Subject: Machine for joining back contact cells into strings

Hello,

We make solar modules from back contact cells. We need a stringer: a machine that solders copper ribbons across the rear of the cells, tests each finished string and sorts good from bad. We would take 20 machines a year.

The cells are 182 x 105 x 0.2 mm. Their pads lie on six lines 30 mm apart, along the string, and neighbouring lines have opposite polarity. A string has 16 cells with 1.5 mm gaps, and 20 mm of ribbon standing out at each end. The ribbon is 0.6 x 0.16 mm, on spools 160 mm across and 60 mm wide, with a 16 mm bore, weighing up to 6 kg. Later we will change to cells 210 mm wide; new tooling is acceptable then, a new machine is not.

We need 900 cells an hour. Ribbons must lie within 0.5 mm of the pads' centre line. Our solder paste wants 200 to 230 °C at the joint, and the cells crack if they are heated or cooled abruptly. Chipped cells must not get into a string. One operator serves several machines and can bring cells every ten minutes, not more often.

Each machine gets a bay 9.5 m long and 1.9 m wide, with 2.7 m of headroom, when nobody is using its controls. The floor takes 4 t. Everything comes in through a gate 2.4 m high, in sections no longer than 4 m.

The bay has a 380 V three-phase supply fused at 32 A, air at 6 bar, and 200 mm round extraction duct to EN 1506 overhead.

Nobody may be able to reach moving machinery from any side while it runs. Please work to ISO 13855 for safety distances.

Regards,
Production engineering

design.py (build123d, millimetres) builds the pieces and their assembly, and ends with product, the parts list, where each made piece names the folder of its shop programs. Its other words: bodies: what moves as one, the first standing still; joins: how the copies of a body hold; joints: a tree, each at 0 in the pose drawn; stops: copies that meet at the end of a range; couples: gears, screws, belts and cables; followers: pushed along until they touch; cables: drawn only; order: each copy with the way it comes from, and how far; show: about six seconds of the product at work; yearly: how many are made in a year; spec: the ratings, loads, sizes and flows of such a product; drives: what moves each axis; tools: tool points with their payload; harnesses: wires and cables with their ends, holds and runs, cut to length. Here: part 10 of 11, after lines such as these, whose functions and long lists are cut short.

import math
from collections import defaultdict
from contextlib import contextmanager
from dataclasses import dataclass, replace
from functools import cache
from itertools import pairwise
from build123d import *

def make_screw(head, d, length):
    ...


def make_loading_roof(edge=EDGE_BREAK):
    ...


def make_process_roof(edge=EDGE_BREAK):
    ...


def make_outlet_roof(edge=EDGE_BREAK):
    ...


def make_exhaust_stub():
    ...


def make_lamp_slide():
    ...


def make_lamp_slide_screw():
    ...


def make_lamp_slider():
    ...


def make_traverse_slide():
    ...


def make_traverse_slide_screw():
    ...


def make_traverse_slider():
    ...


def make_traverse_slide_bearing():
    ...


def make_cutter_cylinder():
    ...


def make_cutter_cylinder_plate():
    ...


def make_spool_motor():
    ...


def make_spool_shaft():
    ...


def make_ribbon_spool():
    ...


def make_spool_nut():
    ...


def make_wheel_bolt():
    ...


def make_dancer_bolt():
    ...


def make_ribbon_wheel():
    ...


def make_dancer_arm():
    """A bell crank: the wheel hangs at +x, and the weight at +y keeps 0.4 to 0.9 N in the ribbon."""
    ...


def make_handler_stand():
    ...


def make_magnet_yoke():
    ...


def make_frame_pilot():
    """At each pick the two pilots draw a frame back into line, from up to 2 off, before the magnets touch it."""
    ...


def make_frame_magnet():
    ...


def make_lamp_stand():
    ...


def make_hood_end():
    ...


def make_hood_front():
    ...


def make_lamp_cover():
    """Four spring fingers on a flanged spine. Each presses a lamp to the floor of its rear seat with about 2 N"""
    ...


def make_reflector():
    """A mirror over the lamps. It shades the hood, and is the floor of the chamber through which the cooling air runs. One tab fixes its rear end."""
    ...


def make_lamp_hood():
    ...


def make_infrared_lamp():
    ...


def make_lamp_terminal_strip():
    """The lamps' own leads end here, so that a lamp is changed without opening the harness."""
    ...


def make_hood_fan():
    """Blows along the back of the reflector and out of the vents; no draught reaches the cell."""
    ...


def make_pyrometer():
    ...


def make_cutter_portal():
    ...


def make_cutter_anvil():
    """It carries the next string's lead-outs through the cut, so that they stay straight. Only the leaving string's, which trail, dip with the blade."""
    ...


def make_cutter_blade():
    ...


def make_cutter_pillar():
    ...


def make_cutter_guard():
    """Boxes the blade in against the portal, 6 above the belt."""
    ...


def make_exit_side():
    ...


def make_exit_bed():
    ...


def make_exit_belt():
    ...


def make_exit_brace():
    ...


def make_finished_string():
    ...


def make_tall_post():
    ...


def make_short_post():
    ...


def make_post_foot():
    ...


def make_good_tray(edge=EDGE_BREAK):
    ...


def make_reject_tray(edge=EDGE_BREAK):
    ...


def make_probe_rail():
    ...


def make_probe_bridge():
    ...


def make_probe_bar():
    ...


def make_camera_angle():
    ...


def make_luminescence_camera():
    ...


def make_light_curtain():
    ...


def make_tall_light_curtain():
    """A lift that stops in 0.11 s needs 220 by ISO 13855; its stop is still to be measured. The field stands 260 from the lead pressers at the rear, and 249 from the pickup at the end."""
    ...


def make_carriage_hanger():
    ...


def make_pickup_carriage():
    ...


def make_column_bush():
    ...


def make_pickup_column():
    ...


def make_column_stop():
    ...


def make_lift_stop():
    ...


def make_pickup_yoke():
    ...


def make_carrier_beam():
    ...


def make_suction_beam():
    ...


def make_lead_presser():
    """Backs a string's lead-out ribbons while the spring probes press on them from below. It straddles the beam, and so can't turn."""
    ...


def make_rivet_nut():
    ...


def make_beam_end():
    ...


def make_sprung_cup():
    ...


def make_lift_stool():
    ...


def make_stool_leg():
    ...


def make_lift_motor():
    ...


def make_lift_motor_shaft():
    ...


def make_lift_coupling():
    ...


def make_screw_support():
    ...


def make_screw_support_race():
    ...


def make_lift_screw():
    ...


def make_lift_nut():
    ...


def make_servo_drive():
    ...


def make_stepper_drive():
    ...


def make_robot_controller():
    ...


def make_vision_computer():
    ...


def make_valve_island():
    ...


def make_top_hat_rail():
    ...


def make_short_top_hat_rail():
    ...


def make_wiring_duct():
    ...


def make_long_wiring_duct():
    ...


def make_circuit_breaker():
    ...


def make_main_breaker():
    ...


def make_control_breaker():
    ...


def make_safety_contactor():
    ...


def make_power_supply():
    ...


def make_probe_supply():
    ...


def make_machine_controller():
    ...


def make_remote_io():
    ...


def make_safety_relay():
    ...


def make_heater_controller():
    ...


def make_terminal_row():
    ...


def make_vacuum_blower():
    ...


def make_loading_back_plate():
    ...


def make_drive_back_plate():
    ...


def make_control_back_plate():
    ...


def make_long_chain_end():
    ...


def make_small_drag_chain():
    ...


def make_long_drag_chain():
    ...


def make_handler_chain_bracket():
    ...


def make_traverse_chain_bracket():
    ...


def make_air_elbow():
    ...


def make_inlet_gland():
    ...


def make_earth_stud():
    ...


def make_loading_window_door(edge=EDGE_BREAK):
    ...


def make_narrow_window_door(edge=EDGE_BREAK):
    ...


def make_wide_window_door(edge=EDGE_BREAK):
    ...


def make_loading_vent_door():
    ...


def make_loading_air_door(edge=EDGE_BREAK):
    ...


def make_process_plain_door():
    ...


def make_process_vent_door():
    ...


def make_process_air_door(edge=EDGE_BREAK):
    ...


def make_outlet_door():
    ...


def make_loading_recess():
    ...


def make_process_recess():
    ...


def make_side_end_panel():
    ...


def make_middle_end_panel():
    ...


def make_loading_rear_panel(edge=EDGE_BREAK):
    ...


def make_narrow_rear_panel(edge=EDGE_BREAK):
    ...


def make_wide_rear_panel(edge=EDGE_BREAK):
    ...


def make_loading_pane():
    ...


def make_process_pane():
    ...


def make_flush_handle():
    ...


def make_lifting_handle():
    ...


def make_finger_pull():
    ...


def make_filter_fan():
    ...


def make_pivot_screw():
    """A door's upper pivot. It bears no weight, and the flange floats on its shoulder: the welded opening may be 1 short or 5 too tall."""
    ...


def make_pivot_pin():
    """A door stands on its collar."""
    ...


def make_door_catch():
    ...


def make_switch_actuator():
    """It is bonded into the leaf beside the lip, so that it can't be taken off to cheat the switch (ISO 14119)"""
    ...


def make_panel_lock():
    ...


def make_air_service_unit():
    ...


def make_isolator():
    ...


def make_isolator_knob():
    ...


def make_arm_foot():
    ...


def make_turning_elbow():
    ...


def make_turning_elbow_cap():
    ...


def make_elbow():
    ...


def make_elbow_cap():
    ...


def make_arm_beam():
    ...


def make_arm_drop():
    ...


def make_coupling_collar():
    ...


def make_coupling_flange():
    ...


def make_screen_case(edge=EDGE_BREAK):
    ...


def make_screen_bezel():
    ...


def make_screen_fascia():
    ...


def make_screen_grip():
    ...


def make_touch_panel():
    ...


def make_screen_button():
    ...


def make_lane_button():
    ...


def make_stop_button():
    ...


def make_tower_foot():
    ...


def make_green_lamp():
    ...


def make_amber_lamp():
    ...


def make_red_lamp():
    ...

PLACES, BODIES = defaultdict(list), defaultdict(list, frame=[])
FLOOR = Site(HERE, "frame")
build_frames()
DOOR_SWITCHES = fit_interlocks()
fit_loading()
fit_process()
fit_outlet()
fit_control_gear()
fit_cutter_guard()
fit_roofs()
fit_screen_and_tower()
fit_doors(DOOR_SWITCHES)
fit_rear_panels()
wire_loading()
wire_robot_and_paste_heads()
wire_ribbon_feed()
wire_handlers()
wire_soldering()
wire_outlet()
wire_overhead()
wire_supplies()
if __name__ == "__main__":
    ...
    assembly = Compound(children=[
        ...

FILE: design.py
        *[at * make_spool_motor() for at in PLACES["Spool motor"]],  # Spool motor
        *[at * make_spool_shaft() for at in PLACES["Spool shaft"]],  # Spool shaft
        *[at * make_dancer_arm() for at in PLACES["Dancer arm"]],  # Dancer arm
        *[at * make_dancer_bolt() for at in PLACES["Dancer bolt"]],  # Dancer bolt
        *[at * make_ribbon_spool() for at in PLACES["Ribbon spool"]],  # Ribbon spool
        *[at * make_spool_nut() for at in PLACES["Spool nut"]],  # Spool nut
        *[at * make_ribbon_wheel() for at in PLACES["Ribbon wheel"]],  # Ribbon wheel
        *[at * make_wheel_bolt() for at in PLACES["Wheel bolt"]],  # Wheel bolt
        *[at * make_handler_stand() for at in PLACES["Handler stand"]],  # Handler stand
        *[at * make_magnet_yoke() for at in PLACES["Magnet yoke"]],  # Magnet yoke
        *[at * make_frame_pilot() for at in PLACES["Frame pilot"]],  # Frame pilot
        *[at * make_frame_magnet() for at in PLACES["Frame magnet"]],  # Frame magnet
        *[at * make_small_drag_chain() for at in PLACES["Small drag chain"]],  # Small drag chain
        *[at * make_handler_chain_bracket() for at in PLACES["Handler chain bracket"]],  # Handler chain bracket
        *[at * make_lamp_stand() for at in PLACES["Lamp stand"]],  # Lamp stand
        *[at * make_lamp_slide() for at in PLACES["Lamp slide"]],  # Lamp slide
        *[at * make_lamp_slide_screw() for at in PLACES["Lamp slide screw"]],  # Lamp slide screw
        *[at * make_lamp_slider() for at in PLACES["Lamp slider"]],  # Lamp slider
        *[at * make_hood_end() for at in PLACES["Hood end"]],  # Hood end
        *[at * make_reflector() for at in PLACES["Reflector"]],  # Reflector
        *[at * make_hood_front() for at in PLACES["Hood front"]],  # Hood front
        *[at * make_lamp_hood() for at in PLACES["Lamp hood"]],  # Lamp hood
        *[at * make_pyrometer() for at in PLACES["Pyrometer"]],  # Pyrometer
        *[at * make_hood_fan() for at in PLACES["Hood fan"]],  # Hood fan
        *[at * make_lamp_terminal_strip() for at in PLACES["Lamp terminal strip"]],  # Lamp terminal strip
        *[at * make_infrared_lamp() for at in PLACES["Infrared lamp"]],  # Infrared lamp
        *[at * make_lamp_cover() for at in PLACES["Lamp cover"]],  # Lamp cover
        *[at * make_cutter_portal() for at in PLACES["Cutter portal"]],  # Cutter portal
        *[at * make_cutter_anvil() for at in PLACES["Cutter anvil"]],  # Cutter anvil
        *[at * make_cutter_cylinder() for at in PLACES["Cutter cylinder"]],  # Cutter cylinder
        *[at * make_cutter_cylinder_plate() for at in PLACES["Cutter cylinder plate"]],  # Cutter cylinder plate
        *[at * make_cutter_blade() for at in PLACES["Cutter blade"]],  # Cutter blade
        *[at * make_cutter_pillar() for at in PLACES["Cutter pillar"]],  # Cutter pillar
        *[at * make_exit_bed() for at in PLACES["Exit bed"]],  # Exit bed
        *[at * make_exit_side() for at in PLACES["Exit side"]],  # Exit side
        *[at * make_exit_belt() for at in PLACES["Exit belt"]],  # Exit belt
        *[at * make_finished_string() for at in PLACES["Finished string"]],  # Finished string
        *[at * make_exit_brace() for at in PLACES["Exit brace"]],  # Exit brace
        *[at * make_traverse_slide() for at in PLACES["Traverse slide"]],  # Traverse slide
        *[at * make_traverse_slide_screw() for at in PLACES["Traverse slide screw"]],  # Traverse slide screw
        *[at * make_traverse_slider() for at in PLACES["Traverse slider"]],  # Traverse slider
        *[at * make_traverse_slide_bearing() for at in PLACES["Traverse slide bearing"]],  # Traverse slide bearing
        *[at * make_lift_stool() for at in PLACES["Lift stool"]],  # Lift stool
        *[at * make_lift_coupling() for at in PLACES["Lift coupling"]],  # Lift coupling
        *[at * make_lift_motor() for at in PLACES["Lift motor"]],  # Lift motor
        *[at * make_lift_motor_shaft() for at in PLACES["Lift motor shaft"]],  # Lift motor shaft
        *[at * make_screw_support() for at in PLACES["Screw support"]],  # Screw support
        *[at * make_screw_support_race() for at in PLACES["Screw support race"]],  # Screw support race
        *[at * make_stool_leg() for at in PLACES["Stool leg"]],  # Stool leg
        *[at * make_pickup_yoke() for at in PLACES["Pickup yoke"]],  # Pickup yoke
        *[at * make_pickup_column() for at in PLACES["Pickup column"]],  # Pickup column
        *[at * make_column_bush() for at in PLACES["Column bush"]],  # Column bush
        *[at * make_pickup_carriage() for at in PLACES["Pickup carriage"]],  # Pickup carriage
        *[at * make_lift_stop() for at in PLACES["Lift stop"]],  # Lift stop
        *[at * make_lift_screw() for at in PLACES["Lift screw"]],  # Lift screw
        *[at * make_lift_nut() for at in PLACES["Lift nut"]],  # Lift nut
        *[at * make_column_stop() for at in PLACES["Column stop"]],  # Column stop
        *[at * make_carriage_hanger() for at in PLACES["Carriage hanger"]],  # Carriage hanger
        *[at * make_long_drag_chain() for at in PLACES["Long drag chain"]],  # Long drag chain
        *[at * make_long_chain_end() for at in PLACES["Long chain end"]],  # Long chain end
        *[at * make_traverse_chain_bracket() for at in PLACES["Traverse chain bracket"]],  # Traverse chain bracket
        *[at * make_suction_beam() for at in PLACES["Suction beam"]],  # Suction beam
        *[at * make_rivet_nut() for at in PLACES["Rivet nut"]],  # Rivet nut
        *[at * make_beam_end() for at in PLACES["Beam end"]],  # Beam end
        *[at * make_sprung_cup() for at in PLACES["Sprung cup"]],  # Sprung cup
        *[at * make_lead_presser() for at in PLACES["Lead presser"]],  # Lead presser
        *[at * make_carrier_beam() for at in PLACES["Carrier beam"]],  # Carrier beam
        *[at * make_post_foot() for at in PLACES["Post foot"]],  # Post foot
        *[at * make_tall_post() for at in PLACES["Tall post"]],  # Tall post
        *[at * make_short_post() for at in PLACES["Short post"]],  # Short post
        *[at * make_good_tray() for at in PLACES["Good tray"]],  # Good tray
        *[at * make_reject_tray() for at in PLACES["Reject tray"]],  # Reject tray
        *[at * make_probe_rail() for at in PLACES["Probe rail"]],  # Probe rail
        *[at * make_probe_bridge() for at in PLACES["Probe bridge"]],  # Probe bridge
        *[at * make_probe_bar() for at in PLACES["Probe bar"]],  # Probe bar
        *[at * make_camera_angle() for at in PLACES["Camera angle"]],  # Camera angle
        *[at * make_luminescence_camera() for at in PLACES["Luminescence camera"]],  # Luminescence camera
        *[at * make_light_curtain() for at in PLACES["Light curtain"]],  # Light curtain
        *[at * make_tall_light_curtain() for at in PLACES["Tall light curtain"]],  # Tall light curtain
        *[at * make_loading_back_plate() for at in PLACES["Loading back plate"]],  # Loading back plate
        *[at * make_stepper_drive() for at in PLACES["Stepper drive"]],  # Stepper drive
        *[at * make_valve_island() for at in PLACES["Valve island"]],  # Valve island
        *[at * make_servo_drive() for at in PLACES["Servo drive"]],  # Servo drive
        *[at * make_top_hat_rail() for at in PLACES["Top hat rail"]],  # Top hat rail
        *[at * make_terminal_row() for at in PLACES["Terminal row"]],  # Terminal row
        *[at * make_control_breaker() for at in PLACES["Control breaker"]],  # Control breaker
        *[at * make_safety_contactor() for at in PLACES["Safety contactor"]],  # Safety contactor
        *[at * make_power_supply() for at in PLACES["Power supply"]],  # Power supply
        *[at * make_remote_io() for at in PLACES["Remote io"]],  # Remote io
        *[at * make_wiring_duct() for at in PLACES["Wiring duct"]],  # Wiring duct
        *[at * make_drive_back_plate() for at in PLACES["Drive back plate"]],  # Drive back plate
        *[at * make_robot_controller() for at in PLACES["Robot controller"]],  # Robot controller
        *[at * make_vision_computer() for at in PLACES["Vision computer"]],  # Vision computer
        *[at * make_short_top_hat_rail() for at in PLACES["Short top hat rail"]],  # Short top hat rail
        *[at * make_circuit_breaker() for at in PLACES["Circuit breaker"]],  # Circuit breaker
        *[at * make_long_wiring_duct() for at in PLACES["Long wiring duct"]],  # Long wiring duct
        *[at * make_control_back_plate() for at in PLACES["Control back plate"]],  # Control back plate
        *[at * make_safety_relay() for at in PLACES["Safety relay"]],  # Safety relay
        *[at * make_machine_controller() for at in PLACES["Machine controller"]],  # Machine controller
        *[at * make_heater_controller() for at in PLACES["Heater controller"]],  # Heater controller
        *[at * make_main_breaker() for at in PLACES["Main breaker"]],  # Main breaker
        *[at * make_probe_supply() for at in PLACES["Probe supply"]],  # Probe supply
        *[at * make_vacuum_blower() for at in PLACES["Vacuum blower"]],  # Vacuum blower
        *[at * make_inlet_gland() for at in PLACES["Inlet gland"]],  # Inlet gland
        *[at * make_earth_stud() for at in PLACES["Earth stud"]],  # Earth stud
        *[at * make_cutter_guard() for at in PLACES["Cutter guard"]],  # Cutter guard
        *[at * make_loading_roof() for at in PLACES["Loading roof"]],  # Loading roof
        *[at * make_process_roof() for at in PLACES["Process roof"]],  # Process roof
        *[at * make_outlet_roof() for at in PLACES["Outlet roof"]],  # Outlet roof
        *[at * make_exhaust_stub() for at in PLACES["Exhaust stub"]],  # Exhaust stub
        *[at * make_arm_foot() for at in PLACES["Arm foot"]],  # Arm foot
        *[at * make_turning_elbow() for at in PLACES["Turning elbow"]],  # Turning elbow
        *[at * make_turning_elbow_cap() for at in PLACES["Turning elbow cap"]],  # Turning elbow cap
        *[at * make_arm_beam() for at in PLACES["Arm beam"]],  # Arm beam
        *[at * make_elbow() for at in PLACES["Elbow"]],  # Elbow
        *[at * make_elbow_cap() for at in PLACES["Elbow cap"]],  # Elbow cap
        *[at * make_arm_drop() for at in PLACES["Arm drop"]],  # Arm drop
        *[at * make_coupling_collar() for at in PLACES["Coupling collar"]],  # Coupling collar
        *[at * make_coupling_flange() for at in PLACES["Coupling flange"]],  # Coupling flange
        *[at * make_screen_case() for at in PLACES["Screen case"]],  # Screen case
        *[at * make_screen_bezel() for at in PLACES["Screen bezel"]],  # Screen bezel
        *[at * make_screen_fascia() for at in PLACES["Screen fascia"]],  # Screen fascia
        *[at * make_touch_panel() for at in PLACES["Touch panel"]],  # Touch panel
        *[at * make_screen_button() for at in PLACES["Screen button"]],  # Screen button
        *[at * make_stop_button() for at in PLACES["Stop button"]],  # Stop button
        *[at * make_screen_grip() for at in PLACES["Screen grip"]],  # Screen grip
        *[at * make_tower_foot() for at in PLACES["Tower foot"]],  # Tower foot
        *[at * make_green_lamp() for at in PLACES["Green lamp"]],  # Green lamp
        *[at * make_amber_lamp() for at in PLACES["Amber lamp"]],  # Amber lamp
        *[at * make_red_lamp() for at in PLACES["Red lamp"]],  # Red lamp
        *[at * make_side_end_panel() for at in PLACES["Side end panel"]],  # Side end panel
        *[at * make_panel_lock() for at in PLACES["Panel lock"]],  # Panel lock
        *[at * make_middle_end_panel() for at in PLACES["Middle end panel"]],  # Middle end panel
        *[at * make_lifting_handle() for at in PLACES["Lifting handle"]],  # Lifting handle
        *[at * make_lane_button() for at in PLACES["Lane button"]],  # Lane button
        *[at * make_pivot_pin() for at in PLACES["Pivot pin"]],  # Pivot pin
        *[at * make_loading_window_door() for at in PLACES["Loading window door"]],  # Loading window door
        *[at * make_loading_pane() for at in PLACES["Loading pane"]],  # Loading pane
        *[at * make_switch_actuator() for at in PLACES["Switch actuator"]],  # Switch actuator
        *[at * make_pivot_screw() for at in PLACES["Pivot screw"]],  # Pivot screw
        *[at * make_flush_handle() for at in PLACES["Flush handle"]],  # Flush handle
        *[at * make_narrow_window_door() for at in PLACES["Narrow window door"]],  # Narrow window door
        *[at * make_process_pane() for at in PLACES["Process pane"]],  # Process pane
        *[at * make_wide_window_door() for at in PLACES["Wide window door"]],  # Wide window door
        *[at * make_door_catch() for at in PLACES["Door catch"]],  # Door catch
        *[at * make_loading_air_door() for at in PLACES["Loading air door"]],  # Loading air door
        *[at * make_loading_recess() for at in PLACES["Loading recess"]],  # Loading recess
        *[at * make_air_service_unit() for at in PLACES["Air service unit"]],  # Air service unit
        *[at * make_air_elbow() for at in PLACES["Air elbow"]],  # Air elbow
        *[at * make_isolator() for at in PLACES["Isolator"]],  # Isolator
        *[at * make_isolator_knob() for at in PLACES["Isolator knob"]],  # Isolator knob
        *[at * make_finger_pull() for at in PLACES["Finger pull"]],  # Finger pull
        *[at * make_loading_vent_door() for at in PLACES["Loading vent door"]],  # Loading vent door
        *[at * make_filter_fan() for at in PLACES["Filter fan"]],  # Filter fan
        *[at * make_process_air_door() for at in PLACES["Process air door"]],  # Process air door
        *[at * make_process_recess() for at in PLACES["Process recess"]],  # Process recess
        *[at * make_process_plain_door() for at in PLACES["Process plain door"]],  # Process plain door
        *[at * make_process_vent_door() for at in PLACES["Process vent door"]],  # Process vent door
        *[at * make_outlet_door() for at in PLACES["Outlet door"]],  # Outlet door
        *[at * make_loading_rear_panel() for at in PLACES["Loading rear panel"]],  # Loading rear panel
        *[at * make_narrow_rear_panel() for at in PLACES["Narrow rear panel"]],  # Narrow rear panel
        *[at * make_wide_rear_panel() for at in PLACES["Wide rear panel"]],  # Wide rear panel
        *[at * make_screw("Cap", 8, 16) for at in PLACES["Cap screw M8x16"]],  # Cap screw M8x16
        *[at * make_screw("Cap", 8, 20) for at in PLACES["Cap screw M8x20"]],  # Cap screw M8x20
        *[at * make_screw("Cap", 10, 110) for at in PLACES["Cap screw M10x110"]],  # Cap screw M10x110
        *[at * make_screw("Cap", 6, 30) for at in PLACES["Cap screw M6x30"]],  # Cap screw M6x30
        *[at * make_screw("Button", 5, 20) for at in PLACES["Button screw M5x20"]],  # Button screw M5x20
        *[at * make_screw("Cap", 5, 40) for at in PLACES["Cap screw M5x40"]],  # Cap screw M5x40
        *[at * make_screw("Cap", 6, 40) for at in PLACES["Cap screw M6x40"]],  # Cap screw M6x40
        *[at * make_screw("Cap", 6, 50) for at in PLACES["Cap screw M6x50"]],  # Cap screw M6x50
        *[at * make_screw("Cap", 6, 20) for at in PLACES["Cap screw M6x20"]],  # Cap screw M6x20
        *[at * make_screw("Cap", 5, 80) for at in PLACES["Cap screw M5x80"]],  # Cap screw M5x80
        *[at * make_screw("Cap", 5, 35) for at in PLACES["Cap screw M5x35"]],  # Cap screw M5x35
        *[at * make_screw("Cap", 6, 25) for at in PLACES["Cap screw M6x25"]],  # Cap screw M6x25
        *[at * make_screw("Cap", 4, 20) for at in PLACES["Cap screw M4x20"]],  # Cap screw M4x20
        *[at * make_screw("Cap", 4, 25) for at in PLACES["Cap screw M4x25"]],  # Cap screw M4x25
        *[at * make_screw("Cap", 8, 35) for at in PLACES["Cap screw M8x35"]],  # Cap screw M8x35
        *[at * make_screw("Cap", 5, 25) for at in PLACES["Cap screw M5x25"]],  # Cap screw M5x25
        *[at * make_screw("Cap", 3, 25) for at in PLACES["Cap screw M3x25"]],  # Cap screw M3x25
        *[at * make_screw("Cap", 5, 30) for at in PLACES["Cap screw M5x30"]],  # Cap screw M5x30
        *[at * make_screw("Cap", 10, 25) for at in PLACES["Cap screw M10x25"]],  # Cap screw M10x25
        *[at * make_screw("Cap", 8, 30) for at in PLACES["Cap screw M8x30"]],  # Cap screw M8x30
        *[at * make_screw("Cap", 10, 35) for at in PLACES["Cap screw M10x35"]],  # Cap screw M10x35
        *[at * make_screw("Button", 6, 12) for at in PLACES["Button screw M6x12"]],  # Button screw M6x12
        *[at * make_screw("Cap", 4, 16) for at in PLACES["Cap screw M4x16"]],  # Cap screw M4x16
        *[at * make_screw("Cap", 5, 16) for at in PLACES["Cap screw M5x16"]],  # Cap screw M5x16
        *[at * make_screw("Cap", 4, 30) for at in PLACES["Cap screw M4x30"]],  # Cap screw M4x30
        *[at * make_screw("Cap", 4, 12) for at in PLACES["Cap screw M4x12"]],  # Cap screw M4x12
        *[at * make_screw("Cap", 4, 10) for at in PLACES["Cap screw M4x10"]],  # Cap screw M4x10
        *[at * make_screw("Countersunk", 4, 10) for at in PLACES["Countersunk screw M4x10"]],  # Countersunk screw M4x10
        *[at * make_screw("Cap", 4, 8) for at in PLACES["Cap screw M4x8"]],  # Cap screw M4x8
        *[at * make_screw("Button", 4, 10) for at in PLACES["Button screw M4x10"]],  # Button screw M4x10
        *[at * make_screw("Cap", 6, 35) for at in PLACES["Cap screw M6x35"]],  # Cap screw M6x35
        *[at * make_screw("Button", 4, 8) for at in PLACES["Button screw M4x8"]],  # Button screw M4x8
        *[at * make_screw("Cap", 3, 6) for at in PLACES["Cap screw M3x6"]],  # Cap screw M3x6
        *[at * make_screw("Hexagon", 5, 40) for at in PLACES["Hexagon screw M5x40"]],  # Hexagon screw M5x40
        *[at * make_screw("Cap", 8, 25) for at in PLACES["Cap screw M8x25"]],  # Cap screw M8x25
        *[at * make_screw("Cap", 10, 30) for at in PLACES["Cap screw M10x30"]],  # Cap screw M10x30
        *[at * make_screw("Cap", 5, 20) for at in PLACES["Cap screw M5x20"]],  # Cap screw M5x20
        *[at * make_screw("Countersunk", 8, 20) for at in PLACES["Countersunk screw M8x20"]],  # Countersunk screw M8x20
        *[at * make_screw("Cap", 6, 90) for at in PLACES["Cap screw M6x90"]],  # Cap screw M6x90
        *[at * make_screw("Cap", 6, 70) for at in PLACES["Cap screw M6x70"]],  # Cap screw M6x70
        *[at * make_screw("Cap", 10, 40) for at in PLACES["Cap screw M10x40"]],  # Cap screw M10x40
        *[at * make_screw("Cap", 4, 40) for at in PLACES["Cap screw M4x40"]],  # Cap screw M4x40
        *[at * make_screw("Cap", 6, 16) for at in PLACES["Cap screw M6x16"]],  # Cap screw M6x16
        *[at * make_screw("Cap", 3, 10) for at in PLACES["Cap screw M3x10"]],  # Cap screw M3x10
        *[at * make_screw("Cap", 6, 10) for at in PLACES["Cap screw M6x10"]],  # Cap screw M6x10
        *[at * make_screw("Button", 4, 6) for at in PLACES["Button screw M4x6"]],  # Button screw M4x6
        *[at * make_screw("Cap", 6, 12) for at in PLACES["Cap screw M6x12"]],  # Cap screw M6x12
        *[at * make_screw("Button", 5, 10) for at in PLACES["Button screw M5x10"]],  # Button screw M5x10
        *[at * make_screw("Button", 8, 10) for at in PLACES["Button screw M8x10"]],  # Button screw M8x10
        *[at * make_screw("Cap", 4, 6) for at in PLACES["Cap screw M4x6"]],  # Cap screw M4x6
        *[at * make_screw("Cap", 5, 10) for at in PLACES["Cap screw M5x10"]],  # Cap screw M5x10
        *[at * make_screw("Cap", 6, 8) for at in PLACES["Cap screw M6x8"]],  # Cap screw M6x8
    ])

product = {
    "name": "Back contact solar cell stringer",
    "yearly": 20,
